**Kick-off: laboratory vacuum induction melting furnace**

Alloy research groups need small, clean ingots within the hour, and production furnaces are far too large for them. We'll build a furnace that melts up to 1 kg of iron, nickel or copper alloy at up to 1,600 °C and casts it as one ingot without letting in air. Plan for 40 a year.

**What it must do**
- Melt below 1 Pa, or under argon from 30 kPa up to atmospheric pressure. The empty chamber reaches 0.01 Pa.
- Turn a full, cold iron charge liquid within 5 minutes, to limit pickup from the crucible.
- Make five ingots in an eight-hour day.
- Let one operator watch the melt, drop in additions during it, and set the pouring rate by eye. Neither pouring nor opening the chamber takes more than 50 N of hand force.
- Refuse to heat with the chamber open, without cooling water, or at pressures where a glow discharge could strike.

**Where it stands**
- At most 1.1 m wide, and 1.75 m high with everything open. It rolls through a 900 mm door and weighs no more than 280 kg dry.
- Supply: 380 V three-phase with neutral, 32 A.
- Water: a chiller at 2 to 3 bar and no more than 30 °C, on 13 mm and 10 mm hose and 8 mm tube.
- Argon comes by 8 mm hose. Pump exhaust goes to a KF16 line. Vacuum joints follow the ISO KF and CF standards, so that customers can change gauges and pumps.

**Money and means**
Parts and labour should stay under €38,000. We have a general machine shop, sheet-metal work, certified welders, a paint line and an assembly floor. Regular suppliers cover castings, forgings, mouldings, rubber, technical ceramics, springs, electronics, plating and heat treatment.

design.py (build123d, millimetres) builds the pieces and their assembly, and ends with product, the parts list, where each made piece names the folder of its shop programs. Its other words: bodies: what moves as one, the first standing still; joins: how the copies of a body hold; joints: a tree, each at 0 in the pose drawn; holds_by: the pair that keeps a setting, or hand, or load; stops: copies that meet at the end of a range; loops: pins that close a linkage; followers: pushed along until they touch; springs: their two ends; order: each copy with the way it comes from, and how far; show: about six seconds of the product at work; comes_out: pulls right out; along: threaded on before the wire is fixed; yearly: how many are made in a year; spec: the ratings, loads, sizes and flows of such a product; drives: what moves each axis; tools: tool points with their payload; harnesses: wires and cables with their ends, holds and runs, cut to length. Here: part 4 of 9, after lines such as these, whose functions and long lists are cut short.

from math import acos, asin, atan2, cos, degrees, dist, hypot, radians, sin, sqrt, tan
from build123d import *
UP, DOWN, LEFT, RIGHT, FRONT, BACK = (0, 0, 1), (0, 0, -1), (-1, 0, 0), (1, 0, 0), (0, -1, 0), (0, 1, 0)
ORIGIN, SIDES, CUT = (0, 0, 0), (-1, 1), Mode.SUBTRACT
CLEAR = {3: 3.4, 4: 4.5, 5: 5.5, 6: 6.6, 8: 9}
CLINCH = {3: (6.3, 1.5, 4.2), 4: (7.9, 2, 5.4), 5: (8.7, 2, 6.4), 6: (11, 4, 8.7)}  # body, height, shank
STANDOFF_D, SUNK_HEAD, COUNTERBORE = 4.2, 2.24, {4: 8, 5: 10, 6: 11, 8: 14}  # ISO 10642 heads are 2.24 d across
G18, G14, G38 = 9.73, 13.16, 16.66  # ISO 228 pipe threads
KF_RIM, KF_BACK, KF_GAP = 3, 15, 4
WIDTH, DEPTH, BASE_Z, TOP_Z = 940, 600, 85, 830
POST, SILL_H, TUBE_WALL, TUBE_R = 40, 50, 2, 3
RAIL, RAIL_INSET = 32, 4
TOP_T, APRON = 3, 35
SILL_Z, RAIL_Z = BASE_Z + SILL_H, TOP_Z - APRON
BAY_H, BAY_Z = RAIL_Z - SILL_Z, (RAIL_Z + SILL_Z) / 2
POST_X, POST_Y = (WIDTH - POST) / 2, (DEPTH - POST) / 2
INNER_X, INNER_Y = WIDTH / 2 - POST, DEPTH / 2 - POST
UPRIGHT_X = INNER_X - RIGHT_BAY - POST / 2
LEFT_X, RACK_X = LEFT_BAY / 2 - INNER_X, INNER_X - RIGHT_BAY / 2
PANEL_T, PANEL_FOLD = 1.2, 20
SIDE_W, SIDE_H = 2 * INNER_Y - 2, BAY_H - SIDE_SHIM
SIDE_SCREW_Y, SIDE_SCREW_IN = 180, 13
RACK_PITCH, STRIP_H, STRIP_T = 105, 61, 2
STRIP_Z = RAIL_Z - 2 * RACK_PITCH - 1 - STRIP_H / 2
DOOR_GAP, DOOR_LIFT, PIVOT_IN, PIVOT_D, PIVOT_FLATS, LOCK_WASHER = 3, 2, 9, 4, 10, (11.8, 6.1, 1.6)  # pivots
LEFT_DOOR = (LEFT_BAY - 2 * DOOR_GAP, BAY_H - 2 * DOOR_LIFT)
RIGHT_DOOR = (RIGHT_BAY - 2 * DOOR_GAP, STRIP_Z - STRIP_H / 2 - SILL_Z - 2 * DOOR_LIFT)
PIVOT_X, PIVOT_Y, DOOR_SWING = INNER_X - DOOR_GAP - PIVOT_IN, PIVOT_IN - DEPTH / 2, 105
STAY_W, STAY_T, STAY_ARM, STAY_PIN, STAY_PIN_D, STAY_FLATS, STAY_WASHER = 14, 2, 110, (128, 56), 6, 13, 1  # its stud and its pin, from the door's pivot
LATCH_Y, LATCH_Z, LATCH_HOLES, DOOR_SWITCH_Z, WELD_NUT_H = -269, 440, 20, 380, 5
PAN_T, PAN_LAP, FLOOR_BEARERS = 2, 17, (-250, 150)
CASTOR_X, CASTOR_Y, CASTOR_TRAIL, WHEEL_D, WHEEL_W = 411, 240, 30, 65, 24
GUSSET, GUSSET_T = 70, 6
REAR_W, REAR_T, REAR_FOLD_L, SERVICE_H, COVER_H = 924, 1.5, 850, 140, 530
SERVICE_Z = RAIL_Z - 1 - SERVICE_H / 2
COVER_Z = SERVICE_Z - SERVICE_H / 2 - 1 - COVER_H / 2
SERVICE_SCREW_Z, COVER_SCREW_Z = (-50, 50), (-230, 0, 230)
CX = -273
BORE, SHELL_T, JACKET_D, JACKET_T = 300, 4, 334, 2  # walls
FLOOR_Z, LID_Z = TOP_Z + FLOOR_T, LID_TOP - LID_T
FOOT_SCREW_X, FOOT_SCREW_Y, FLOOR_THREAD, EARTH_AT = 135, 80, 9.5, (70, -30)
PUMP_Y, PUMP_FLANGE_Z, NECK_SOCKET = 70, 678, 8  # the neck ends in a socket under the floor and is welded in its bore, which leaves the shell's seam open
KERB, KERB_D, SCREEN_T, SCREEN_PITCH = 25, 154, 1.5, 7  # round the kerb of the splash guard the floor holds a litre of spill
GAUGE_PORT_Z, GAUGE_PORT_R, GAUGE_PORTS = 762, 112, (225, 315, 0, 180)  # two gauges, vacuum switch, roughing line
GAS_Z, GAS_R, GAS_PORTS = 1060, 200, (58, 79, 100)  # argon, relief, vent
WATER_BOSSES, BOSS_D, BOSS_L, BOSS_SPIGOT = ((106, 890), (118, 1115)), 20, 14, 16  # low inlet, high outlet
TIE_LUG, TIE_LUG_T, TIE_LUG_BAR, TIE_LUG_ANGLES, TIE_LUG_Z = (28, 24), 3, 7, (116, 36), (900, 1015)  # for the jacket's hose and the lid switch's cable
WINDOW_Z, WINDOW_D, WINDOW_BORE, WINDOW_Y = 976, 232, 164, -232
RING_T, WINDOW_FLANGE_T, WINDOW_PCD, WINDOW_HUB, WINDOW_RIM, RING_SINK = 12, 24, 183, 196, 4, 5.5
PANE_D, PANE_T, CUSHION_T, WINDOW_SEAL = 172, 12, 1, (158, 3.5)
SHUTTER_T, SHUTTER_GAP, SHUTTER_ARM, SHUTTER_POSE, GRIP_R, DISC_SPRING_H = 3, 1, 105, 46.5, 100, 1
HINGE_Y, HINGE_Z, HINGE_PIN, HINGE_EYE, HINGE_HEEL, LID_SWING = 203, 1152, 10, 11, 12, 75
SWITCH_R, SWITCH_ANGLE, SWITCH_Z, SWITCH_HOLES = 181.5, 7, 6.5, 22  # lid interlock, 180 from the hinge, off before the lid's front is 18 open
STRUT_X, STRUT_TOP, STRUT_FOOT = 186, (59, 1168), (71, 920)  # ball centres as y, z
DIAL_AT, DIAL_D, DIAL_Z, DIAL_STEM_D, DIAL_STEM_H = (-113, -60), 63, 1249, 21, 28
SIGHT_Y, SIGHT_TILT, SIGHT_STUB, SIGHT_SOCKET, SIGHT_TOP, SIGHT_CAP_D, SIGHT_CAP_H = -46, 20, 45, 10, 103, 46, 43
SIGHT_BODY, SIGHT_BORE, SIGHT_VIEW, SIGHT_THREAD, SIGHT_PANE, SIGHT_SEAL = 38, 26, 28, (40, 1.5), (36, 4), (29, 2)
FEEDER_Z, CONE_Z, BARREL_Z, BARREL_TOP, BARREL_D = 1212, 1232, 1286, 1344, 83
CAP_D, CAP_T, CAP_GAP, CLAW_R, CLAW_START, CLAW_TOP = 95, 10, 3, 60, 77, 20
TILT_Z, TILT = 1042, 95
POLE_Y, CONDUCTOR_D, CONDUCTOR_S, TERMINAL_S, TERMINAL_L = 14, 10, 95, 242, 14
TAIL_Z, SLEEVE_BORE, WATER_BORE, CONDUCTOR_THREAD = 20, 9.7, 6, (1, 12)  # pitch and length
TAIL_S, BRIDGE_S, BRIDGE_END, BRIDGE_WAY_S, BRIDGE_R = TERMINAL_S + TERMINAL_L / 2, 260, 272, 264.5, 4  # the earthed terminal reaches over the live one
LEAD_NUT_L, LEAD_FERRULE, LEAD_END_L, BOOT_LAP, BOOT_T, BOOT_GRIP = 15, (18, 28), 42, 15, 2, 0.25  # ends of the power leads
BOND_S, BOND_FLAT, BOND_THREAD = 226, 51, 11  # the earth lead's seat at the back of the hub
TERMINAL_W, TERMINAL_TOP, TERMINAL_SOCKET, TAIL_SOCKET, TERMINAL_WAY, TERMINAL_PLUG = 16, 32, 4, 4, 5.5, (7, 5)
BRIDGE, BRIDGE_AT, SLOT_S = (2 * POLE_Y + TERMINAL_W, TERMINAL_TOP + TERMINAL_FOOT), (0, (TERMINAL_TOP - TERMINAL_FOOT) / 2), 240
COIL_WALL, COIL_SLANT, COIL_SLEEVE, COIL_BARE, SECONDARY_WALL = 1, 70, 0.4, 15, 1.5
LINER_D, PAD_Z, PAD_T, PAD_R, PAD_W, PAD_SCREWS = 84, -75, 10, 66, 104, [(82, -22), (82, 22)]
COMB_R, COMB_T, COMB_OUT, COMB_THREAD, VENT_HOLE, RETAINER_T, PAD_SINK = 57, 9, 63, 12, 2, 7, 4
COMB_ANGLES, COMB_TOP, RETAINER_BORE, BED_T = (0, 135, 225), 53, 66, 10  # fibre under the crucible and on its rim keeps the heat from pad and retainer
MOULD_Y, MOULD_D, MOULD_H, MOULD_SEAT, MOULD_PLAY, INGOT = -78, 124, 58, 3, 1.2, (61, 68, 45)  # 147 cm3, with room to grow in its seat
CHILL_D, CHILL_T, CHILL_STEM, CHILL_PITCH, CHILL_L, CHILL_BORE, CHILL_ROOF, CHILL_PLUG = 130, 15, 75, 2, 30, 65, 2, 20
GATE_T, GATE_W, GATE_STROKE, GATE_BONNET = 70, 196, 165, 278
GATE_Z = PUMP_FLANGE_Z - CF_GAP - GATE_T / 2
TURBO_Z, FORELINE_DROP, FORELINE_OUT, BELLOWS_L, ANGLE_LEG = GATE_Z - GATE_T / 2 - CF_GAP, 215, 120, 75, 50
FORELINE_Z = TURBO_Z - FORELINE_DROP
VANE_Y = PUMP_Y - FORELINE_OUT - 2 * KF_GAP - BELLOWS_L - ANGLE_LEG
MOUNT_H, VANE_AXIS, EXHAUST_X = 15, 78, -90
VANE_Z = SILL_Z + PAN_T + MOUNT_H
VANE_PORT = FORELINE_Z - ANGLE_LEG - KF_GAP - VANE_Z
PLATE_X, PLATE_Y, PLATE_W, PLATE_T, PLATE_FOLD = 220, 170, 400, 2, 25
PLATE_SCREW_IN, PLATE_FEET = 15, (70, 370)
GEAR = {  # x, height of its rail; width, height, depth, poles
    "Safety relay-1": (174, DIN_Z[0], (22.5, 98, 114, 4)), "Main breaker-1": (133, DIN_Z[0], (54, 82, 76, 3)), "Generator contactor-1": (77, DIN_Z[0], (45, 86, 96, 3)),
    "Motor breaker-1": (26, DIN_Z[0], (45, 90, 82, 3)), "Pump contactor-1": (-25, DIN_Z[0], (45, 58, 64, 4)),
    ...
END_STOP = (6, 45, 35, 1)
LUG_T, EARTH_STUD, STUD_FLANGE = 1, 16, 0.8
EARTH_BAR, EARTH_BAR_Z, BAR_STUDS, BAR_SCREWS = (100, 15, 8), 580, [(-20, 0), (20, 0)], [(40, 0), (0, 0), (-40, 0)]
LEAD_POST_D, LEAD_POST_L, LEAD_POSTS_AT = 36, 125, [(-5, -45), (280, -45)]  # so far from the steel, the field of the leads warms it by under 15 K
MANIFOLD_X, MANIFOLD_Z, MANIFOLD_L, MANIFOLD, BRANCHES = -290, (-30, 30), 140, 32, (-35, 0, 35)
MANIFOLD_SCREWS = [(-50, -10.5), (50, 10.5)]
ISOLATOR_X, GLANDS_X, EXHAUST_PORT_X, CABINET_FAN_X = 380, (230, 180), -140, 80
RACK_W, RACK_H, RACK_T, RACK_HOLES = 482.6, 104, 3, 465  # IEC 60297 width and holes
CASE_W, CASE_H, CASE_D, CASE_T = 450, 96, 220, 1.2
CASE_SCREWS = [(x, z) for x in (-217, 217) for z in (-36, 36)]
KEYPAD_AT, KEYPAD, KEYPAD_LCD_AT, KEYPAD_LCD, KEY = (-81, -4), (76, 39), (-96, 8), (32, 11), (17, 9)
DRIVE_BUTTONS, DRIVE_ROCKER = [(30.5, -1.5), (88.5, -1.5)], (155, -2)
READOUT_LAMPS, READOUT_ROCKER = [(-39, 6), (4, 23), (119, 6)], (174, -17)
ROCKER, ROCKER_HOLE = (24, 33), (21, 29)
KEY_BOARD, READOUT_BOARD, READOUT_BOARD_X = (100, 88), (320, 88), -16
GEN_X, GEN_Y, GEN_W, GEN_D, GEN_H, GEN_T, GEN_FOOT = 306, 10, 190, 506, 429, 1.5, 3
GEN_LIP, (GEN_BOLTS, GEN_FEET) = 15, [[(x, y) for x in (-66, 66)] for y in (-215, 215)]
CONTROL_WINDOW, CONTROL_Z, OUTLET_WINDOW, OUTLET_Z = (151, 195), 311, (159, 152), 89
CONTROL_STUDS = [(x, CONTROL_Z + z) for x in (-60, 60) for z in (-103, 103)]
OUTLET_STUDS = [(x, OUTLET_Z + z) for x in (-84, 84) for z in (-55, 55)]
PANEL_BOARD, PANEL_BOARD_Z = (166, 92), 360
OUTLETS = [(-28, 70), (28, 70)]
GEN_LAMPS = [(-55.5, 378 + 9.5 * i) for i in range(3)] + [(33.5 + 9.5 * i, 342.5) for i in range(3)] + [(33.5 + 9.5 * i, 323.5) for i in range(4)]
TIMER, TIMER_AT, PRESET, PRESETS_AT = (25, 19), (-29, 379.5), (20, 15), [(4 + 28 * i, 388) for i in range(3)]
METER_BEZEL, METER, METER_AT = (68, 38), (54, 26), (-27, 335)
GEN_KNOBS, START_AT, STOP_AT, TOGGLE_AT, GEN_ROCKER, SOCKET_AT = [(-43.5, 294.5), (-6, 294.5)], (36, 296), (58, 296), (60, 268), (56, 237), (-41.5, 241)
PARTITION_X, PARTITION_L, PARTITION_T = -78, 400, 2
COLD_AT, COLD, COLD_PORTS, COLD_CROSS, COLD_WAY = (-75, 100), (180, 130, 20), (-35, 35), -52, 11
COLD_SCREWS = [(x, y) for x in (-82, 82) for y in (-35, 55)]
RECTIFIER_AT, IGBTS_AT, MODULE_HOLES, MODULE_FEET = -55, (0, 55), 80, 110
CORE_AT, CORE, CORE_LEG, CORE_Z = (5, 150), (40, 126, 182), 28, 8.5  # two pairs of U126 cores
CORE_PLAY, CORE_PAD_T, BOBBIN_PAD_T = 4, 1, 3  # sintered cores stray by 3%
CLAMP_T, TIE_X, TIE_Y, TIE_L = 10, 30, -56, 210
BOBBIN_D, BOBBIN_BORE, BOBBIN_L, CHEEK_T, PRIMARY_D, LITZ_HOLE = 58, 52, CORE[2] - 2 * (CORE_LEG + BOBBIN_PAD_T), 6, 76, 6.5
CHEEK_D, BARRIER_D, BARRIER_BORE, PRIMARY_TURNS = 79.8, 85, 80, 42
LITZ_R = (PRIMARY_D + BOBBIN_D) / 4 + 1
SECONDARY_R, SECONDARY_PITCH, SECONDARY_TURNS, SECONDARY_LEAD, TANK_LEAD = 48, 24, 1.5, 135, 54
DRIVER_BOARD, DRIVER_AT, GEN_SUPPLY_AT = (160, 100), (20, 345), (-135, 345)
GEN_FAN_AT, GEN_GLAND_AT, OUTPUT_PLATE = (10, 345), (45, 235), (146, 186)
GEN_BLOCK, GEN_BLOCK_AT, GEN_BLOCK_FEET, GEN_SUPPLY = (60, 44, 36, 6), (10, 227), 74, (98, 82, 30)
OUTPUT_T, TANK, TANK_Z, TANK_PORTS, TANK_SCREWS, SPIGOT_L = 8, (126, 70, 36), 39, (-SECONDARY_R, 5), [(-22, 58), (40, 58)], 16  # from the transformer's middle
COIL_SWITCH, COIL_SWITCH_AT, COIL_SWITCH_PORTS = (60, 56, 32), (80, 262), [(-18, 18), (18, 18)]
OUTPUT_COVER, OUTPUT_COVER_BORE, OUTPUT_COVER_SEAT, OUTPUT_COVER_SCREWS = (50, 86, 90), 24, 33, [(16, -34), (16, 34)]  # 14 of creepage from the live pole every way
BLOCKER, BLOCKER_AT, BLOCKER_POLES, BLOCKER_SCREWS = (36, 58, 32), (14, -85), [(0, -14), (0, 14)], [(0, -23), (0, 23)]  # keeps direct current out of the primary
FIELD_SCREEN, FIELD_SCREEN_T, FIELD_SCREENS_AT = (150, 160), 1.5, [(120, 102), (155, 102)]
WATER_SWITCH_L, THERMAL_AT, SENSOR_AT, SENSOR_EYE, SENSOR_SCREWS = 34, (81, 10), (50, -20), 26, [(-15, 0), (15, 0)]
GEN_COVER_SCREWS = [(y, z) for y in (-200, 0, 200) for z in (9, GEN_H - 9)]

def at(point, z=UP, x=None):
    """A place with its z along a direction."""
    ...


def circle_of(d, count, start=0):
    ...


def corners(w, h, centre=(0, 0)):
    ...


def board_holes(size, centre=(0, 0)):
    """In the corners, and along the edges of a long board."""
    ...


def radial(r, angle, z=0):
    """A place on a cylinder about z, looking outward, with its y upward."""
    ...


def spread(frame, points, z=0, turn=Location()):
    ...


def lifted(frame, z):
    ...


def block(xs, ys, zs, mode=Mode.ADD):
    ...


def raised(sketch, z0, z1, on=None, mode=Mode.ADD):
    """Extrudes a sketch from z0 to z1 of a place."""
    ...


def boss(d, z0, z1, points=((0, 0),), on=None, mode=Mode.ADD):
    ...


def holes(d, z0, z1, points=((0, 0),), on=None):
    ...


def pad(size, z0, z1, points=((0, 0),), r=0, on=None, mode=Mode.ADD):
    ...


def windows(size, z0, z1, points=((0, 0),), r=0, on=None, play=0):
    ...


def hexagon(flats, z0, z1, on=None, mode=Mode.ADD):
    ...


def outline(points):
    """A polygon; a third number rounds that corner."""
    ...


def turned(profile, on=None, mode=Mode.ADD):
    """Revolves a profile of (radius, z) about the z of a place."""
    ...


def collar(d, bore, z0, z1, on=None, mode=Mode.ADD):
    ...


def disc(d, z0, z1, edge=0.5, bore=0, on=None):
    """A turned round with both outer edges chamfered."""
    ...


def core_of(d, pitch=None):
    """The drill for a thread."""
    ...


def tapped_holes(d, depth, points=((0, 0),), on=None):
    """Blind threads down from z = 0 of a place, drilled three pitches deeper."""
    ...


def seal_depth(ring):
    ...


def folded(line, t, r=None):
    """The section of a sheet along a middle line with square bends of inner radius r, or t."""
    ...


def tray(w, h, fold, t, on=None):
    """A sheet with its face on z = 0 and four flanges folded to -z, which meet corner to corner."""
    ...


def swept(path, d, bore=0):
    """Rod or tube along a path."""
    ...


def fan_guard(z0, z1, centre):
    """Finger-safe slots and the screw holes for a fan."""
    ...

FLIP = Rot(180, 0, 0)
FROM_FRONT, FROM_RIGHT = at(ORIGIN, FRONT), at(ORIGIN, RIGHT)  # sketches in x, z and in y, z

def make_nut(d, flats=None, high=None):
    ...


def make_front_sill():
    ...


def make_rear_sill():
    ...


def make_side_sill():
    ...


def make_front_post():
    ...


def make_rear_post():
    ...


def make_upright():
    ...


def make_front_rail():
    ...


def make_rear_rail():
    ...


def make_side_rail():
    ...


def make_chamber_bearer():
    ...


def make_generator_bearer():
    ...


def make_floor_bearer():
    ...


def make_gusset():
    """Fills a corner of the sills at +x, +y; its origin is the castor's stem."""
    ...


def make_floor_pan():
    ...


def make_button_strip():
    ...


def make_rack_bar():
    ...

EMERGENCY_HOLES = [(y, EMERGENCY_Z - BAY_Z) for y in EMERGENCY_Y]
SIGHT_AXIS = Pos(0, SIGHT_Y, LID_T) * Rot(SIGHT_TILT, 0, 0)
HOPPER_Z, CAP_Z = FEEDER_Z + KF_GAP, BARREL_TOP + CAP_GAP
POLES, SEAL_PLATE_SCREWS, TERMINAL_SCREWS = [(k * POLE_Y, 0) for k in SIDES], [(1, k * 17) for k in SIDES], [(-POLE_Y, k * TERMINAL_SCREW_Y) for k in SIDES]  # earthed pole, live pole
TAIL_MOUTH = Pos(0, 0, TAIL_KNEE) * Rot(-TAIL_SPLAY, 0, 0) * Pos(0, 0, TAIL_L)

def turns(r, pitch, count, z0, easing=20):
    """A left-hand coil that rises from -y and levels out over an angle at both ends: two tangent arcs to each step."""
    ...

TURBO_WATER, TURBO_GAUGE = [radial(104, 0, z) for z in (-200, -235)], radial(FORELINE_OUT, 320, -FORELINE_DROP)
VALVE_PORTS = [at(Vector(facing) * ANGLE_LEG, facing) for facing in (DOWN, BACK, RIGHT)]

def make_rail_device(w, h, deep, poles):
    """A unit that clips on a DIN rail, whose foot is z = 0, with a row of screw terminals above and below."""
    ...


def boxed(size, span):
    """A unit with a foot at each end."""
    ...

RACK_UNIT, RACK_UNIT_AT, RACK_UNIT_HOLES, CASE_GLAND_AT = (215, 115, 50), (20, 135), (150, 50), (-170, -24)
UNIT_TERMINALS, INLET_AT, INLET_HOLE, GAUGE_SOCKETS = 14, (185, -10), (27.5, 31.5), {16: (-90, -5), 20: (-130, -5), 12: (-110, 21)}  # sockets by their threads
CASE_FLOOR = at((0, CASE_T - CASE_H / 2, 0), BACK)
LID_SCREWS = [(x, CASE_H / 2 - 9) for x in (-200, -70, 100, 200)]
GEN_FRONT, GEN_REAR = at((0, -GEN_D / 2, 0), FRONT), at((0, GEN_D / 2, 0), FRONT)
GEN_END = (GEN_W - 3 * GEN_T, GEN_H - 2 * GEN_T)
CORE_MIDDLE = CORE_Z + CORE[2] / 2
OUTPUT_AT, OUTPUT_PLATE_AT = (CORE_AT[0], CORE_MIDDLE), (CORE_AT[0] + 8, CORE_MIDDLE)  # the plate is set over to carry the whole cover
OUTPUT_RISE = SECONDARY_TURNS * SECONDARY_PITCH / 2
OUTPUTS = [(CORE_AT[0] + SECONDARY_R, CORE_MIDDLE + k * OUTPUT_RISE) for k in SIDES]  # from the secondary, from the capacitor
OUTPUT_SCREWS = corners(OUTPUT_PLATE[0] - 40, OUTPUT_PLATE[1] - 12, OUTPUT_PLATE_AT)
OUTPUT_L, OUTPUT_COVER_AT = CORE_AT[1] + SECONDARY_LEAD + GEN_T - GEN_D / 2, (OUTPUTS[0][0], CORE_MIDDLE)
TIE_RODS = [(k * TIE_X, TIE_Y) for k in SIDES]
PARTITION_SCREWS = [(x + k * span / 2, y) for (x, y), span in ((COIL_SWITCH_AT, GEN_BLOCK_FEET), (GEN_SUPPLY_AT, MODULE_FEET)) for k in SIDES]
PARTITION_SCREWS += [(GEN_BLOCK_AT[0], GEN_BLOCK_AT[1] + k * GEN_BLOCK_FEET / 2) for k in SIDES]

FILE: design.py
def make_generator_front():
    with BuildPart() as p:
        tray(*GEN_END, GEN_LIP + 3, GEN_T, Pos(-GEN_T / 2, GEN_H / 2))
        windows(CONTROL_WINDOW, -GEN_T, 0, [(0, CONTROL_Z)], r=1)
        windows(OUTLET_WINDOW, -GEN_T, 0, [(0, OUTLET_Z)], r=1)
    return p.part


def make_generator_rear():
    with BuildPart() as p:
        tray(*GEN_END, GEN_LIP + 3, GEN_T, Pos(-GEN_T / 2, GEN_H / 2) * FLIP)
        fan_guard(0, GEN_T, GEN_FAN_AT)
        holes(25.5, 0, GEN_T, [GEN_GLAND_AT])
        windows((OUTPUT_PLATE[0] - 12, OUTPUT_PLATE[1] - 26), 0, GEN_T, [OUTPUT_PLATE_AT], r=5)
        holes(CLEAR[4], 0, GEN_T, OUTPUT_SCREWS)
    return p.part


def make_generator_cover():
    with BuildPart() as p:
        pad((GEN_D - 4 * GEN_T, GEN_H - 4 * GEN_T), 0, GEN_T, [(0, GEN_H / 2)], r=2)
        holes(CLEAR[3], 0, GEN_T, GEN_COVER_SCREWS)
        windows((60, 4), 0, GEN_T, [(y, 50 + 10 * i) for y in (-170, -100) for i in range(12)], r=1.5)
    return p.part


def make_rubber_foot():
    with BuildPart() as p:
        turned([(0, -GEN_FOOT), (8.4, -GEN_FOOT), (10, 0), (0, 0)])
    return p.part


def make_partition():
    """Its face is z = 0, x runs to the back, and its flanges are spot-welded to floor and top."""
    low, high, t = GEN_T + PARTITION_T / 2, GEN_H - GEN_T - PARTITION_T / 2, PARTITION_T
    with BuildPart() as p:
        raised(folded([(low, 18), (low, -t / 2), (high, -t / 2), (high, 18)], t), -PARTITION_L / 2, PARTITION_L / 2, FROM_RIGHT)
        holes(CLINCH[4][2], -t, 0, COLD_SCREWS, Pos(*COLD_AT))
        holes(CLINCH[4][2], -t, 0, PARTITION_SCREWS)
        holes(STANDOFF_D, -t, 0, board_holes(DRIVER_BOARD, DRIVER_AT))
    return p.part


SOCKET_SCREWS = circle_of(30, 3, 90)


def make_control_plate():
    with BuildPart() as p:
        pad((172, 216), -GEN_T, 0, [(0, CONTROL_Z)], r=2)
        for d, points in ((CLEAR[3], CONTROL_STUDS), (STANDOFF_D, board_holes(PANEL_BOARD, (0, PANEL_BOARD_Z))), (5.2, GEN_LAMPS),
                          (7.2, GEN_KNOBS), (12.2, [START_AT, STOP_AT]), (6.2, [TOGGLE_AT]), (20.2, [SOCKET_AT])):
            holes(d, -GEN_T, 0, points)
        holes(CLINCH[3][2], -GEN_T, 0, SOCKET_SCREWS, Pos(*SOCKET_AT))
        for size, points in ((TIMER, [TIMER_AT]), (PRESET, PRESETS_AT), (METER, [METER_AT])):
            windows(size, -GEN_T, 0, points, play=0.4)
        windows(ROCKER_HOLE, -GEN_T, 0, [GEN_ROCKER])
    return p.part


def make_outlet_plate():
    with BuildPart() as p:
        pad((177, 164), -GEN_T, 0, [(0, OUTLET_Z)], r=2)
        holes(CLEAR[3], -GEN_T, 0, OUTLET_STUDS)
        holes(14.2, -GEN_T, 0, OUTLETS)
    return p.part


def make_meter_bezel():
    with BuildPart() as p:
        pad(METER_BEZEL, 0, 2, r=1)
        windows(METER, 0, 2, play=0.4)
    return p.part


def make_outlet():
    """Bulkhead push-in 8."""
    with BuildPart() as p:
        disc(17, 0, 4, 1)
        boss(14, -32, 0)
        holes(6, -32, 4)
        holes(8, -12, 4)
        holes(8, -32, -16)
    return p.part


def make_potentiometer():
    with BuildPart() as p:
        boss(22, -GEN_T - 12, -GEN_T)
        boss(7, -GEN_T, 5)
        holes(6.05, -8, 5)
        holes(14, -9.05, -5.95)
        block((-1, 1), (-7, -4), (-9.05, -5.95))  # end stop
    return p.part


SHAFT_FLAT = ((-3, 3), (-3, -1.5), (6, 13))


def make_potentiometer_shaft():
    with BuildPart() as p:
        boss(6, -9, 13)
        block(*SHAFT_FLAT, CUT)
        block((-1, 1), (0, 6.5), (-9, -6))  # wiper
    return p.part


def make_set_knob():
    with BuildPart() as p:
        turned([(0, 13), (3, 13), (3, 5.5), (6.2, 5.5), (6.2, 0.8), (11.5, 0.8), (11.5, 3), (8, 6), (7, 16, 1.5), (0, 16)])
        block(*SHAFT_FLAT)
        block((-0.5, 0.5), (1, 8), (15.5, 16), CUT)
    return p.part


def make_toggle():
    with BuildPart() as p:
        pad((13, 8), -GEN_T - 12, -GEN_T)
        boss(6, -GEN_T, 6)
        turned([(0, 0), (1.3, 0), (1.7, 11, 1.2), (0, 11)], Pos(0, 0, 4) * Rot(6, 0, 0))
    return p.part


def make_remote_socket():
    with BuildPart() as p:
        disc(41, 0, 2)
        boss(20, -16, 7)
        holes(17, 1, 7)
        holes(CLEAR[3], 0, 2, SOCKET_SCREWS)
    return p.part


def make_socket_insert():
    with BuildPart() as p:
        boss(17, 0, 5)
        holes(2, 1, 5, circle_of(8, 4, 45))
    return p.part


def make_cold_plate():
    """Two bores from the top edge meet one along the bottom, which the pressure switch closes."""
    w, h, t = COLD
    with BuildPart() as p:
        pad((w, h), 0, t)
        for x in COLD_PORTS:
            port = at((x, h / 2, t / 2), BACK)
            holes(core_of(G14), COLD_CROSS - 6 - h / 2, 0, on=port)
            holes(G14, -11, 0, on=port)  # G1/4 port
        cross = at((-w / 2, COLD_CROSS, t / 2), LEFT)
        holes(COLD_WAY, -w / 2 - COLD_PORTS[1], 0, on=cross)
        tapped_holes(G14, 11, on=cross)
        holes(CLEAR[4], 0, t, COLD_SCREWS)
        tapped_holes(5, 12, [(x, k * MODULE_HOLES / 2) for x in (RECTIFIER_AT, *IGBTS_AT) for k in SIDES], Pos(0, 0, t))
        tapped_holes(4, 8, [THERMAL_AT], Pos(0, 0, t))
    return p.part


MODULE_H, MODULE_POLES, BUS_T = 30, (-23, 0, 23), 2  # alternating, minus, plus
PHASES, GATE_TABS = [(x, MODULE_POLES[0]) for x in (-16, 0, 16)], [(-13, 19), (-13, 12), (13, 12), (13, 19)]  # tabs as x, z
TANK_MOUTHS = [at((x, TANK_Z + TANK[1] / 2 + SPIGOT_L, TANK[2] / 2), BACK) for x in TANK_PORTS]
COIL_SWITCH_MOUTHS = [at((COIL_SWITCH[0] / 2 + SPIGOT_L, *yz), RIGHT) for yz in COIL_SWITCH_PORTS]


def power_module(width, alternating):
    """The housing, 94 long, of rectifiers and IGBT half bridges."""
    poles = alternating + [(0, y) for y in MODULE_POLES[1:]]
    pad((width, 94), 0, 6, r=4)
    pad((width, 66), 6, MODULE_H - 3, r=2)
    pad((11, 14), MODULE_H - 3, MODULE_H, poles)
    holes(CLEAR[5], 0, 6, [(0, k * MODULE_HOLES / 2) for k in SIDES])
    holes(5, MODULE_H - 10, MODULE_H, poles)


def make_rectifier():
    with BuildPart() as p:
        power_module(46, PHASES)
    return p.part


def make_igbt_module():
    with BuildPart() as p:
        power_module(34, PHASES[1:2])
        pad((8, 14), 6, 22, [(x, 38) for x, _ in GATE_TABS[::2]])
        for x, z in GATE_TABS:
            pad((2.8, 8), z - 0.25, z + 0.25, [(x, 49)])
    return p.part


def push_in_spigot(mouth, depth):
    disc(13, -SPIGOT_L - 1, 0, 1, on=mouth)
    holes(8, -SPIGOT_L, 0, on=mouth)
    holes(WATER_BORE, -depth, 0, on=mouth)

def make_resonant_capacitor():
    """Its insulated back lies on z = 0. Each pole has its own waterway: one from the union for the secondary, one from the output tube, to a push-in port."""
    union, tube, middle = Pos(-SECONDARY_R, OUTPUT_RISE), Pos(SECONDARY_R, OUTPUT_RISE), TANK[2] / 2
    seat = SECONDARY_LEAD - TANK_LEAD - OUTPUT_L - OUTPUT_T
    with BuildPart() as p:
        pad(TANK[:2], 0, TANK[2], [(0, TANK_Z)], r=4)
        hexagon(17, TANK[2], seat + LEAD_NUT_L, union)
        boss(CONDUCTOR_D, -OUTPUT_T - OUTPUT_L, 0, on=tube)
        holes(CONDUCTOR_D, seat, seat + LEAD_NUT_L, on=union)
        holes(7, middle - 5, seat, on=union)
        holes(7, -OUTPUT_T - OUTPUT_L, middle + 5, on=tube)
        holes(8, TANK_PORTS[1] - 5, SECONDARY_R + 5, [(OUTPUT_RISE, middle)], FROM_RIGHT)
        for mouth in TANK_MOUTHS:
            push_in_spigot(mouth, mouth.position.Y - OUTPUT_RISE)
        holes(4, 0, 8, TANK_SCREWS)
    return p.part


def make_coil_flow_switch():
    """The water comes in by the lower port, from the secondary's side of the capacitor; the other way round, the contact stays open."""
    with BuildPart() as p:
        boxed(COIL_SWITCH, GEN_BLOCK_FEET)
        for mouth in COIL_SWITCH_MOUTHS:
            push_in_spigot(mouth, mouth.position.X)
        holes(46, 12, 24)
    return p.part


def make_field_screen():
    """Lines the steel beside the transformer, which the secondary's stray field would heat."""
    with BuildPart() as p:
        pad(FIELD_SCREEN, 0, FIELD_SCREEN_T, r=5)
    return p.part


def make_thermal_switch():
    with BuildPart() as p:
        boss(4, -6, 0)
        hexagon(15, 0, 3)
        disc(15, 3, 12, 1)
        pad((4.8, 0.5), 12, 20, [(0, 4.5 * k) for k in SIDES])
    return p.part


def make_water_switch():
    with BuildPart() as p:
        boss(G14, -8, 0)
        hexagon(17, 0, 10)
        disc(18, 10, WATER_SWITCH_L, 1.5)
        holes(3, -8, 4)
    return p.part


def make_current_sensor():
    """A current transformer that stands on z = 0; the lead passes its eye along y."""
    with BuildPart() as p:
        raised(outline([(-21, 0), (21, 0), (21, SENSOR_EYE + 20, 18), (-21, SENSOR_EYE + 20, 18)]), -9, 9, FROM_FRONT)
        holes(15, -9, 9, [(0, SENSOR_EYE)], FROM_FRONT)
        holes(4, 0, 8, SENSOR_SCREWS)
    return p.part


LINK_X, LINK_H = 27.5, 58


def make_bus_bar():
    with BuildPart() as p:
        pad((130, 15), 0, BUS_T, r=2)
        holes(CLEAR[5], 0, BUS_T, [(x, 0) for x in (RECTIFIER_AT, *IGBTS_AT, -LINK_X, LINK_X)])
    return p.part


def make_link_capacitor():
    poles = [(0, y) for y in MODULE_POLES[1:]]
    with BuildPart() as p:
        boss(12, 0, 8, poles)
        pad((40, 58), 8, LINK_H, [(0, MODULE_POLES[2] / 2)], r=4)
        holes(5, 0, 10, poles)
    return p.part


def make_blocking_capacitor():
    """In series with the primary, it takes up any imbalance of the bridge, and drops 15 V at 32 A and 35 kHz."""
    high = BLOCKER[2]
    with BuildPart() as p:
        pad(BLOCKER[:2], 0, high - 2, r=4)
        boss(12, high - 2, high, BLOCKER_POLES)
        holes(5, high - 10, high, BLOCKER_POLES)
        holes(4, 0, 8, BLOCKER_SCREWS)
    return p.part


def make_core_half():
    """The wound leg stands on the origin; the joint is z = 0."""
    with BuildPart() as p:
        block((-CORE[0] / 2, CORE[0] / 2), (CORE_LEG / 2 - CORE[1], CORE_LEG / 2), (0, CORE[2] / 2))
        block((-CORE[0], CORE[0]), (1.5 * CORE_LEG - CORE[1], -CORE_LEG / 2), (0, CORE[2] / 2 - CORE_LEG), CUT)
    return p.part


def make_core_clamp():
    middle, seat = (0, (CORE_LEG - CORE[1]) / 2), CORE_Z - GEN_T - CORE_PAD_T
    with BuildPart() as p:
        pad((2 * TIE_X + 14, CORE[1] + 14), 0, CLAMP_T, [middle], r=4)
        windows(CORE[:2], seat, CLAMP_T, [middle], play=CORE_PLAY)
        holes(6, seat, CLAMP_T, corners(CORE[0] + CORE_PLAY - 1, CORE[1] + CORE_PLAY - 1, middle))
        holes(CLEAR[5], 0, CLAMP_T, TIE_RODS)
    return p.part


def make_core_pad():
    with BuildPart() as p:
        pad((CORE[0] + CORE_PLAY, CORE[1] + CORE_PLAY), CORE[2] / 2, CORE[2] / 2 + CORE_PAD_T, [(0, (CORE_LEG - CORE[1]) / 2)])
    return p.part


def make_bobbin():
    with BuildPart() as p:
        collar(BOBBIN_D, BOBBIN_BORE, -BOBBIN_L / 2, BOBBIN_L / 2)
    return p.part


def make_barrier_tube():
    """Bonded to both cheeks, it shuts the primary, which is on the mains, off from the secondary and its water."""
    with BuildPart() as p:
        collar(BARRIER_D, BARRIER_BORE, -BOBBIN_L / 2, BOBBIN_L / 2)
    return p.part


def make_bobbin_cheek():
    with BuildPart() as p:
        collar(CHEEK_D, BOBBIN_D + 0.2, 0, CHEEK_T)
        holes(LITZ_HOLE, 0, CHEEK_T, [(LITZ_R, 0)])  # the primary's end leaves here, beside the core
    return p.part


def make_primary():
    """Litz; the square wave of the bridge drives the core to 0.08 T."""
    with BuildPart() as p:
        collar(PRIMARY_D, BOBBIN_D + 0.2, CHEEK_T - BOBBIN_L / 2, BOBBIN_L / 2 - CHEEK_T)
    return p.part


def make_secondary():
    """Copper tube that passes the core's window twice; its leads point to +x, the short one to the capacitor."""
    with BuildPart() as p:
        with BuildLine(mode=Mode.PRIVATE) as line:
            for k, length in zip(SIDES, (SECONDARY_LEAD, TANK_LEAD)):
                Line((0, k * SECONDARY_R, k * OUTPUT_RISE), (length, k * SECONDARY_R, k * OUTPUT_RISE))
            turns(SECONDARY_R, SECONDARY_PITCH, SECONDARY_TURNS, -OUTPUT_RISE)
        swept(line.wire(), CONDUCTOR_D, CONDUCTOR_D - 2 * SECONDARY_WALL)
    return p.part


def make_output_plate():
    with BuildPart() as p:
        pad(OUTPUT_PLATE, 0, OUTPUT_T, [OUTPUT_PLATE_AT], r=4)
        holes(16, 0, OUTPUT_T, OUTPUTS)  # M16 x 1.5
        holes(4, 0, OUTPUT_T, OUTPUT_SCREWS)
        for turn in (0, 180):
            holes(5, 0, OUTPUT_T, OUTPUT_COVER_SCREWS, Pos(*OUTPUT_COVER_AT) * Rot(0, 0, turn))
        holes(CLEAR[4], 0, OUTPUT_T, TANK_SCREWS, Pos(*OUTPUT_AT))
        holes(COUNTERBORE[5], 0, OUTPUT_T / 2, TANK_SCREWS, Pos(*OUTPUT_AT))
    return p.part


def make_output_cover():
    """Two like halves are screwed round both glands and lead ends; their screws are of plastic, which the field of the leads doesn't heat."""
    high = OUTPUT_COVER[2]
    with BuildPart() as p:
        pad(OUTPUT_COVER[:2], 0, high, r=12)
        split(bisect_by=Plane.YZ)
        holes(OUTPUT_COVER_BORE, 0, high, [(0, k * OUTPUT_RISE) for k in SIDES])
        holes(CLEAR[5], 0, high, OUTPUT_COVER_SCREWS)
        holes(COUNTERBORE[5], OUTPUT_COVER_SEAT, high, OUTPUT_COVER_SCREWS)
    return p.part


def make_tube_gland():
    with BuildPart() as p:
        boss(16, -8, 0)
        hexagon(19, 0, 12)
        holes(CONDUCTOR_D, -8, 12)
    return p.part


# ---- Places of the modules
ALONG_Y, STANDING = Rot(0, 0, 90), at(ORIGIN, BACK, UP)
SILL_MIDDLE, RAIL_MIDDLE, FOOT_SCREW_Z = BASE_Z + SILL_H / 2, RAIL_Z + RAIL / 2, RAIL_Z + RAIL - TUBE_WALL - 1.6
CASTORS = [Pos(x, y, BASE_Z) * Rot(0, 0, 180 * (x < 0)) for x, y in corners(2 * CASTOR_X, 2 * CASTOR_Y)]
WHEELS = [c * at((CASTOR_TRAIL, 0, WHEEL_D / 2 - BASE_Z), FRONT) for c in CASTORS]
GUSSETS = [at((i * CASTOR_X, k * CASTOR_Y, BASE_Z + GUSSET_T / 2), (0, 0, i * k), (i, 0, 0)) for i in SIDES for k in SIDES]
SIDE_PANELS = [radial(WIDTH / 2, angle, SILL_Z + SIDE_H / 2) for angle in (180, 0)]
EMERGENCY, RESET = spread(SIDE_PANELS[1], EMERGENCY_HOLES)
LEFT_DOOR_AT, RIGHT_DOOR_AT = (at((x, -DEPTH / 2, SILL_Z + DOOR_LIFT + size[1] / 2), FRONT) for x, size in ((LEFT_X, LEFT_DOOR), (RACK_X, RIGHT_DOOR)))
DOOR_PIVOTS = [at((i * PIVOT_X, PIVOT_Y, SILL_Z + DOOR_LIFT + size[1] / 2 + k * (size[1] / 2 - PANEL_T)), (0, 0, -k)) for i, size in zip(SIDES, (LEFT_DOOR, RIGHT_DOOR)) for k in SIDES]
STAY_STUDS = [Pos(k * (PIVOT_X - STAY_ARM), PIVOT_Y, SILL_Z + DOOR_LIFT + PANEL_T) for k in SIDES]
STAYS = [at(lifted(stud, STAY_WASHER).position, UP, (k * (STAY_ARM - STAY_PIN[0]), STAY_PIN[1], 0)) for k, stud in zip(SIDES, STAY_STUDS)]
LATCHES = [at((UPRIGHT_X + k * POST / 2, LATCH_Y, z), (k, 0, 0), (0, 0, -k)) for z in (LATCH_Z, DOOR_SWITCH_Z) for k in SIDES]
STRIP = at((RACK_X, -DEPTH / 2, STRIP_Z), FRONT)
SERVICE, REAR_COVER = (at((0, DEPTH / 2 + REAR_T, z), FRONT) for z in (SERVICE_Z, COVER_Z))
MANIFOLDS = [SERVICE * Pos(MANIFOLD_X, z, REAR_T) for z in MANIFOLD_Z]
PLATE = at((PLATE_X, PLATE_Y, 0), FRONT)
SIDE_NUTS = [at((i * (WIDTH / 2 - SIDE_SCREW_IN), j * SIDE_SCREW_Y, BAY_Z + k * BAY_H / 2), (0, 0, -k)) for k in SIDES for i in SIDES for j in SIDES]
LATCH_NUTS = [latch * Pos(k * LATCH_HOLES / 2, 0) for k in SIDES for latch in LATCHES]
REAR_NUTS = [panel * Pos(k * POST_X, z, REAR_T) * FLIP for panel, heights in ((SERVICE, SERVICE_SCREW_Z), (REAR_COVER, COVER_SCREW_Z)) for z in heights for k in SIDES]
PLATE_NUTS = [Pos(x, PLATE_Y + PLATE_SCREW_IN, SILL_Z + PAN_T) for x in PLATE_FEET] + [Pos(GEN_X + x, PLATE_Y + PLATE_SCREW_IN, RAIL_Z) * FLIP for x, _ in GEN_FEET]
EARTH_SEAT = at((POST_X - 10, INNER_Y, EARTH_BAR_Z), FRONT, UP)
BAR_POLES = spread(EARTH_SEAT, BAR_SCREWS, STUD_FLANGE + EARTH_BAR[2])
LEAD_POSTS = spread(SERVICE, LEAD_POSTS_AT, 0, FLIP)
LEAD_CLAMPS = [lifted(post, LEAD_POST_L) * ALONG_Y for post in LEAD_POSTS]

CHAMBER = Pos(CX, 0, 0)
LID, CHAMBER_EARTH = lifted(CHAMBER, LID_Z), CHAMBER * Pos(*EARTH_AT, TOP_Z) * FLIP
SIGHT = LID * SIGHT_AXIS
SIGHT_SEAT = SIGHT_STUB + KF_GAP + SIGHT_BODY
DIAL = CHAMBER * at((*DIAL_AT, DIAL_Z), FRONT)
HINGE = Pos(CX, HINGE_Y, HINGE_Z)
CLAWS = [CHAMBER * Rot(0, 0, CLAW_START + 120 * i) * Pos(CLAW_R, 0, CAP_Z - CAP_GAP / 2) for i in range(3)]
INTERLOCK = [LID * radial(SWITCH_R, SWITCH_ANGLE, k * SWITCH_Z) for k in SIDES]
WINDOW = at((CX, WINDOW_Y, WINDOW_Z), FRONT)
PANE_SEAT = -RING_T - CUSHION_T - PANE_T
SHUTTER_AXIS = WINDOW * Pos(0, SHUTTER_ARM)
SHUTTER = lifted(SHUTTER_AXIS, SHUTTER_GAP) * Rot(0, 0, -SHUTTER_POSE)
STRUT_WAY = (0, STRUT_TOP[0] - STRUT_FOOT[0], STRUT_TOP[1] - STRUT_FOOT[1])
STRUTS = [at((CX + k * STRUT_X, *STRUT_FOOT), STRUT_WAY, (k, 0, 0)) for k in SIDES]
GAS_FACES = [CHAMBER * radial(GAS_R, angle, GAS_Z) for angle in GAS_PORTS]
GAS_VALVES = [lifted(face, KF_GAP) for face in GAS_FACES[::2]]
GAUGE_FACES = [Pos(CX, PUMP_Y) * radial(GAUGE_PORT_R, angle, GAUGE_PORT_Z) for angle in GAUGE_PORTS]
BOSS_FACES = [CHAMBER * radial(JACKET_D / 2 - JACKET_T - 1 + BOSS_L, angle, z) for angle, z in WATER_BOSSES]
CHILL, SCREEN = Pos(CX, MOULD_Y, FLOOR_Z), Pos(CX, PUMP_Y, FLOOR_Z + KERB)
MOULD = lifted(CHILL, CHILL_T - MOULD_SEAT)
TIE_LUGS = [CHAMBER * Rot(0, 0, angle) * at((JACKET_D / 2, TIE_LUG_T / 2, z), FRONT) for angle in TIE_LUG_ANGLES for z in TIE_LUG_Z]

MELT = Pos(CX, 0, TILT_Z)
PORT = MELT * FROM_RIGHT
EARTHED_TERMINAL, LIVE_TERMINAL = lifted(PORT, TERMINAL_S), PORT * Pos(*POLES[1], TAIL_S) * FLIP
TAILS = [PORT * at((BRIDGE[0] / 2 - TAIL_SOCKET, -k * TAIL_Z, TAIL_S), RIGHT) for k in SIDES]
HUB_EARTH = MELT * at((BOND_S, BOND_FLAT, 0), BACK)
COMBS = [MELT * Rot(0, 0, angle) * Pos(COMB_R, 0, (COMB_TOP + PAD_Z) / 2) * Rot(180 * (angle > 180), 0, 0) for angle in COMB_ANGLES]

GATE, TURBO, VANE = Pos(CX, PUMP_Y, GATE_Z), Pos(CX, PUMP_Y, TURBO_Z), Pos(CX, VANE_Y, VANE_Z)
FORELINE = at((CX, PUMP_Y - FORELINE_OUT, FORELINE_Z), FRONT)
FORELINE_VALVE = Pos(CX, VANE_Y, FORELINE_Z)
ROUGHING_VALVE = FORELINE_VALVE * at((2 * ANGLE_LEG + KF_GAP, 0, 0), RIGHT)
KF25_JOINTS = [lifted(face, KF_GAP / 2) for face in (lifted(CHAMBER, FEEDER_Z) * Rot(0, 0, -20), *GAUGE_FACES[:2], FORELINE, lifted(FORELINE, KF_GAP + BELLOWS_L), lifted(VANE, VANE_PORT) * ALONG_Y)]
KF25_JOINTS += [lifted(face, KF_GAP / 2) * ALONG_Y for face in (*GAUGE_FACES[2:], FORELINE_VALVE * VALVE_PORTS[2], ROUGHING_VALVE * VALVE_PORTS[1], TURBO * TURBO_GAUGE)]
KF16_JOINTS = [lifted(face, KF_GAP / 2) * ALONG_Y for face in (*GAS_FACES, VANE * Pos(EXHAUST_X, 0, VANE_PORT))]

RACKS = DRIVE, READOUT = [at((RACK_X, RACK_T - DEPTH / 2, RAIL_Z - RACK_PITCH * (i + 0.5)), FRONT) for i in range(2)]
RACK_BOARD_HOLES = spread(DRIVE, board_holes(KEY_BOARD, (KEYPAD_AT[0], 0))) + spread(READOUT, board_holes(READOUT_BOARD, (READOUT_BOARD_X, 0)))
DRIVE_GLAND = DRIVE * Pos(*CASE_GLAND_AT, -CASE_D) * FLIP
CASE_LID_SCREWS = [place for rack in RACKS for place in spread(rack, LID_SCREWS, -CASE_D, FLIP)]

GEN = Pos(GEN_X, GEN_Y, TOP_Z + GEN_FOOT)
FASCIA, GEN_BACK = lifted(GEN * GEN_FRONT, -GEN_T), GEN * GEN_REAR
PARTITION, GEN_SIDE = GEN * at((PARTITION_X, 0, 0), RIGHT), GEN * at((GEN_W / 2 - GEN_T, 0, 0), RIGHT)
COLD_FACE = PARTITION * Pos(*COLD_AT, COLD[2])
WATER_SWITCH = COLD_FACE * at((-COLD[0] / 2, COLD_CROSS, -COLD[2] / 2), LEFT)
TRANSFORMER = GEN * Pos(*CORE_AT, CORE_MIDDLE)
CAPACITOR, COIL_FLOW = GEN_BACK * Pos(*OUTPUT_AT, GEN_T + OUTPUT_T), PARTITION * Pos(*COIL_SWITCH_AT)
LEAD_ENDS = [tail * TAIL_MOUTH for tail in TAILS] + spread(GEN_BACK, OUTPUTS, GEN_T - OUTPUT_L, FLIP)
OUTPUT_COVERS, BLOCKING = [GEN_BACK * Pos(*OUTPUT_COVER_AT, GEN_T) * FLIP * Rot(0, 0, turn) for turn in (0, 180)], GEN * Pos(*BLOCKER_AT, GEN_T)
GEN_BOARD_HOLES = spread(FASCIA, board_holes(PANEL_BOARD, (0, PANEL_BOARD_Z))) + spread(PARTITION, board_holes(DRIVER_BOARD, DRIVER_AT), -PARTITION_T, FLIP)
FANS = [SERVICE * Pos(CABINET_FAN_X, 0, REAR_T), GEN_BACK * Pos(*GEN_FAN_AT, GEN_T)]
GLANDS = spread(SERVICE, [(x, 0) for x in GLANDS_X]) + spread(GEN_BACK, [GEN_GLAND_AT])
ROCKERS = [DRIVE * Pos(*DRIVE_ROCKER), READOUT * Pos(*READOUT_ROCKER), FASCIA * Pos(*GEN_ROCKER)]
UNITS, INLETS = [rack * CASE_FLOOR * Pos(*RACK_UNIT_AT) for rack in RACKS], [rack * Pos(*INLET_AT, -CASE_D) * FLIP for rack in RACKS]
SOCKETS = {d: READOUT * Pos(*xy, -CASE_D) * FLIP for d, xy in GAUGE_SOCKETS.items()}
GEN_TERMINALS, SENSOR = PARTITION * Pos(*GEN_BLOCK_AT) * ALONG_Y, GEN * Pos(*SENSOR_AT, GEN_T)
POWER_POLES = spread(COLD_FACE * Pos(RECTIFIER_AT, 0), PHASES, MODULE_H) + spread(COLD_FACE, [(x, MODULE_POLES[0]) for x in IGBTS_AT], MODULE_H)
POWER_POLES += spread(BLOCKING, BLOCKER_POLES, BLOCKER[2])
UNIT_SCREWS = [place for rack in RACKS for place in spread(rack * CASE_FLOOR, corners(*RACK_UNIT_HOLES, RACK_UNIT_AT), -CASE_T, FLIP)]
UNIT_SCREWS += spread(SENSOR, SENSOR_SCREWS, -GEN_T, FLIP) + spread(BLOCKING, BLOCKER_SCREWS, -GEN_T, FLIP)
UNIT_SCREWS += [place for m in MANIFOLDS for place in spread(m, MANIFOLD_SCREWS, -REAR_T, FLIP)] + spread(PARTITION, PARTITION_SCREWS, 2)
CASE_NUTS = [place for rack in RACKS for place in spread(rack, CASE_SCREWS, -CASE_T, FLIP)] + [lifted(place, -2 * CASE_T) * FLIP for place in CASE_LID_SCREWS]
CASE_NUTS += spread(GEN_SIDE, GEN_COVER_SCREWS, -GEN_T, FLIP) + spread(FASCIA * Pos(*SOCKET_AT), SOCKET_SCREWS, -GEN_T, FLIP)
BUS_SCREWS = [COLD_FACE * Pos(x, y, MODULE_H + BUS_T) for x in (RECTIFIER_AT, *IGBTS_AT) for y in MODULE_POLES[1:]]
BUS_SCREWS += [COLD_FACE * Pos(k * LINK_X, y, MODULE_H) * FLIP for k in SIDES for y in MODULE_POLES[1:]]

PAN_Z, BEARER_X, CEILING_Z, PARTITION_FACE = SILL_Z + PAN_T, CX + FOOT_SCREW_X, TOP_Z - TOP_T, GEN_X + PARTITION_X
TIE_ROWS = {  # what the mounts stick to, the first one's place, the way they face, the way of the cables, and the steps to the others
    "trunk": ("Floor pan-1", (100, 100, PAN_Z), UP, LEFT, 60),
    "floor": ("Floor pan-1", (-50, 10, PAN_Z), UP, FRONT, 85, 85),
    "mains": ("Floor pan-1", (225, 70, PAN_Z), UP, FRONT, 80, 80),
    "motor": ("Floor pan-1", (135, VANE_Y, PAN_Z), UP, LEFT, 110),
    "cords": ("Floor pan-1", (320, 105, PAN_Z), UP, RIGHT, 65),
    "riser": ("Switch plate-1", (PLATE_X - PLATE_W / 2, PLATE_Y + PLATE_SCREW_IN, 225), LEFT, UP, *[120] * 4),
    "rack": ("Switch plate-1", (PLATE_X + PLATE_W / 2, PLATE_Y + PLATE_SCREW_IN, 225), RIGHT, UP, *[110] * 3),
    "feeder": ("Switch plate-1", (365, PLATE_Y + PLATE_T, 558), BACK, DOWN, 128),
    "generator": ("Switch plate-1", (270, PLATE_Y + PLATE_T, 470), BACK, UP),
    "gate": ("Switch plate-1", (75, PLATE_Y, 775), FRONT, RIGHT, 105),
    "relay": ("Right side panel-1", (WIDTH / 2 - PANEL_T, 30, 540), LEFT, FRONT),
    "side": ("Right side panel-1", (WIDTH / 2 - PANEL_T, -95, 605), LEFT, UP),
    "flow": ("Service panel-1", (-25, DEPTH / 2, SERVICE_Z + MANIFOLD_Z[1]), FRONT, LEFT),
    "upright": ("Upright-1", (UPRIGHT_X + 7, -INNER_Y, 215), BACK, UP, 90),
    "buttons": ("Upright-1", (UPRIGHT_X + 7, -INNER_Y, 405), BACK, UP, 90),
    "strip": ("Button strip-1", (25, STRIP_T - DEPTH / 2, STRIP_Z + 16), BACK, RIGHT, 90, 90, 110),
    "gauges": ("Worktop-1", (0, 5, CEILING_Z), DOWN, LEFT),
    "ceiling": ("Worktop-1", (-65, -80, CEILING_Z), DOWN, FRONT),
    "pirani": ("Chamber bearer-2", (BEARER_X, -170, RAIL_Z), DOWN, LEFT),
    **{name: ("Gate valve body-1", (x, PUMP_Y + GATE_W / 2, GATE_Z), BACK, DOWN) for name, x in (("feed", -200), ("back", -165))},
    "molecular": ("Gate valve body-1", (CX + GATE_BONNET, 15, GATE_Z), RIGHT, DOWN),
    "coax": ("Gate valve body-1", (-45, 0, GATE_Z + 20), UP, LEFT),
    **{name: ("Readout case-1", (READOUT * CASE_FLOOR * Pos(*xy)).position, UP, BACK) for name, xy in (("bridge", (-150, 125)), ("collector", (-125, 100)))},
    **{name: ("Partition-1", (PARTITION_FACE, y, z), RIGHT, FRONT, *steps) for name, y, z, *steps in (("fan", 130, 1237, 140), ("link", -125, 1237), ("rocker", -100, 1115))},
    **{name: ("Generator shell-1", (GEN * Pos(x, y, GEN_T)).position, UP, FRONT) for name, x, y in (("phases", -30, -45), ("water", 45, -120))},
    "sensors": ("Link capacitor-2", (COLD_FACE * Pos(LINK_X, MODULE_POLES[2] / 2, MODULE_H + BUS_T + LINK_H)).position, RIGHT, DOWN),
}
TIE_MOUNTS = {(row, i): (host, at(first, facing, along) * Pos(sum(steps[:i]), 0)) for row, (host, first, facing, along, *steps) in TIE_ROWS.items() for i in range(len(steps) + 1)}
EARTH_STUDS = {  # what each is welded to
    "service panel": ("Service panel-1", SERVICE * Pos(ISOLATOR_X, -52, REAR_T)),
    **{f"{side} post": (f"Front post-{i}", at((k * (POST_X - 10), -INNER_Y, 180), BACK)) for side, i, k in (("left", 1, -1), ("right", 2, 1))},
    "bearer": ("Chamber bearer-2", at((BEARER_X - RAIL / 2, -125, RAIL_MIDDLE), LEFT)),
    **{f"{side} door": (f"{side.title()} door-1", at((k * (PIVOT_X - 50), PANEL_T - DEPTH / 2, 240), BACK)) for side, k in (("left", -1), ("right", 1))},
    **{name.lower(): (f"{name} case-1", rack * CASE_FLOOR * Pos(208, 160)) for name, rack in zip(("Drive", "Readout"), RACKS)},
    "generator": ("Partition-1", PARTITION * Pos(-180, 235)),
    "switch plate": ("Switch plate-1", at((398, PLATE_Y + PLATE_T, 490), BACK)),
    **{f"{side} side": (panel, at((k * (WIDTH / 2 - PANEL_T), -200, z), (-k, 0, 0))) for side, panel, k, z in (("left", "Side panel-1", -1, 460), ("right", "Right side panel-1", 1, 440))},
    **{f"{side} side post": (f"Front post-{i}", at((k * (POST_X - 10), -INNER_Y, 460), BACK)) for side, i, k in (("left", 1, -1), ("right", 2, 1))},
    "rear cover": ("Rear cover-1", at((-330, DEPTH / 2, 560), FRONT)),
    "rear post": ("Rear post-1", at((-INNER_X, POST_Y, 560), RIGHT)),
    "control plate": ("Control plate-1", FASCIA * Pos(10, 225, -GEN_T) * FLIP),
    "partition": ("Partition-1", PARTITION * Pos(-180, 200)),
    "cover": ("Generator cover-1", GEN_SIDE * Pos(-215, 105) * FLIP),
    "shell": ("Generator shell-1", GEN * Pos(65, -150, GEN_T)),
    "hub": ("Service panel-1", SERVICE * Pos(-40, 25) * FLIP),
}


def seated(ring):
    """How far the middle of an O-ring lies under the face of its groove."""
    return seal_depth(ring) / 2


def copies(piece, places):
    return [place * piece for place in places]

def row_ends(rail):
    """The places of the end stops that keep a rail's units from sliding."""
    edges = [x + k * (size[0] + END_STOP[0]) / 2 for x, z, size in GEAR.values() if z == rail for k in SIDES]
    return spread(PLATE, [(min(edges), rail), (max(edges), rail)])


def on_rail(name):
    x, z, size = GEAR[name]
    return PLATE * Pos(x, z) * make_rail_device(*size)


if __name__ == "__main__":
    assembly = Compound(children=[
        Pos(0, -POST_Y, SILL_MIDDLE) * make_front_sill(),  # Front sill-1
        Pos(0, POST_Y, SILL_MIDDLE) * Rot(0, 0, 180) * make_rear_sill(),  # Rear sill-1
        *copies(make_side_sill(), [Pos(k * POST_X, 0, SILL_MIDDLE) * Rot(0, 0, 90 * k) for k in SIDES]),  # Side sill
        *copies(make_gusset(), GUSSETS),  # Gusset
        *copies(make_nut(12, 19, 10), [lifted(c, GUSSET_T) for c in CASTORS]),  # Castor nut
        *copies(make_floor_bearer(), [Pos(x, 0, SILL_Z - RAIL / 2) * ALONG_Y for x in FLOOR_BEARERS]),  # Floor bearer
        Pos(0, 0, SILL_Z) * make_floor_pan(),  # Floor pan-1
        *copies(make_front_post(), [Pos(k * POST_X, -POST_Y, BAY_Z) * STANDING for k in SIDES]),  # Front post
        *copies(make_rear_post(), [Pos(k * POST_X, POST_Y, BAY_Z) * STANDING for k in SIDES]),  # Rear post
        Pos(UPRIGHT_X, -POST_Y, BAY_Z) * STANDING * make_upright(),  # Upright-1
        Pos(0, -POST_Y, RAIL_MIDDLE) * make_front_rail(),  # Front rail-1
        Pos(0, POST_Y, RAIL_MIDDLE) * Rot(0, 0, 180) * make_rear_rail(),  # Rear rail-1
        *copies(make_side_rail(), [Pos(k * POST_X, 0, RAIL_MIDDLE) * Rot(0, 0, 90 * k) for k in SIDES]),  # Side rail
        *copies(make_chamber_bearer(), [Pos(CX + k * FOOT_SCREW_X, 0, RAIL_MIDDLE) * ALONG_Y for k in SIDES]),  # Chamber bearer
        *copies(make_generator_bearer(), [Pos(GEN_X + x, 0, RAIL_MIDDLE) * ALONG_Y for x, _ in GEN_FEET]),  # Generator bearer
        *copies(make_rack_bar(), [at((RACK_X + k * RACK_HOLES / 2, RACK_T - DEPTH / 2, RAIL_Z - RACK_PITCH), FRONT, (k, 0, 0)) for k in SIDES]),  # Rack bar
        STRIP * make_button_strip(),  # Button strip-1
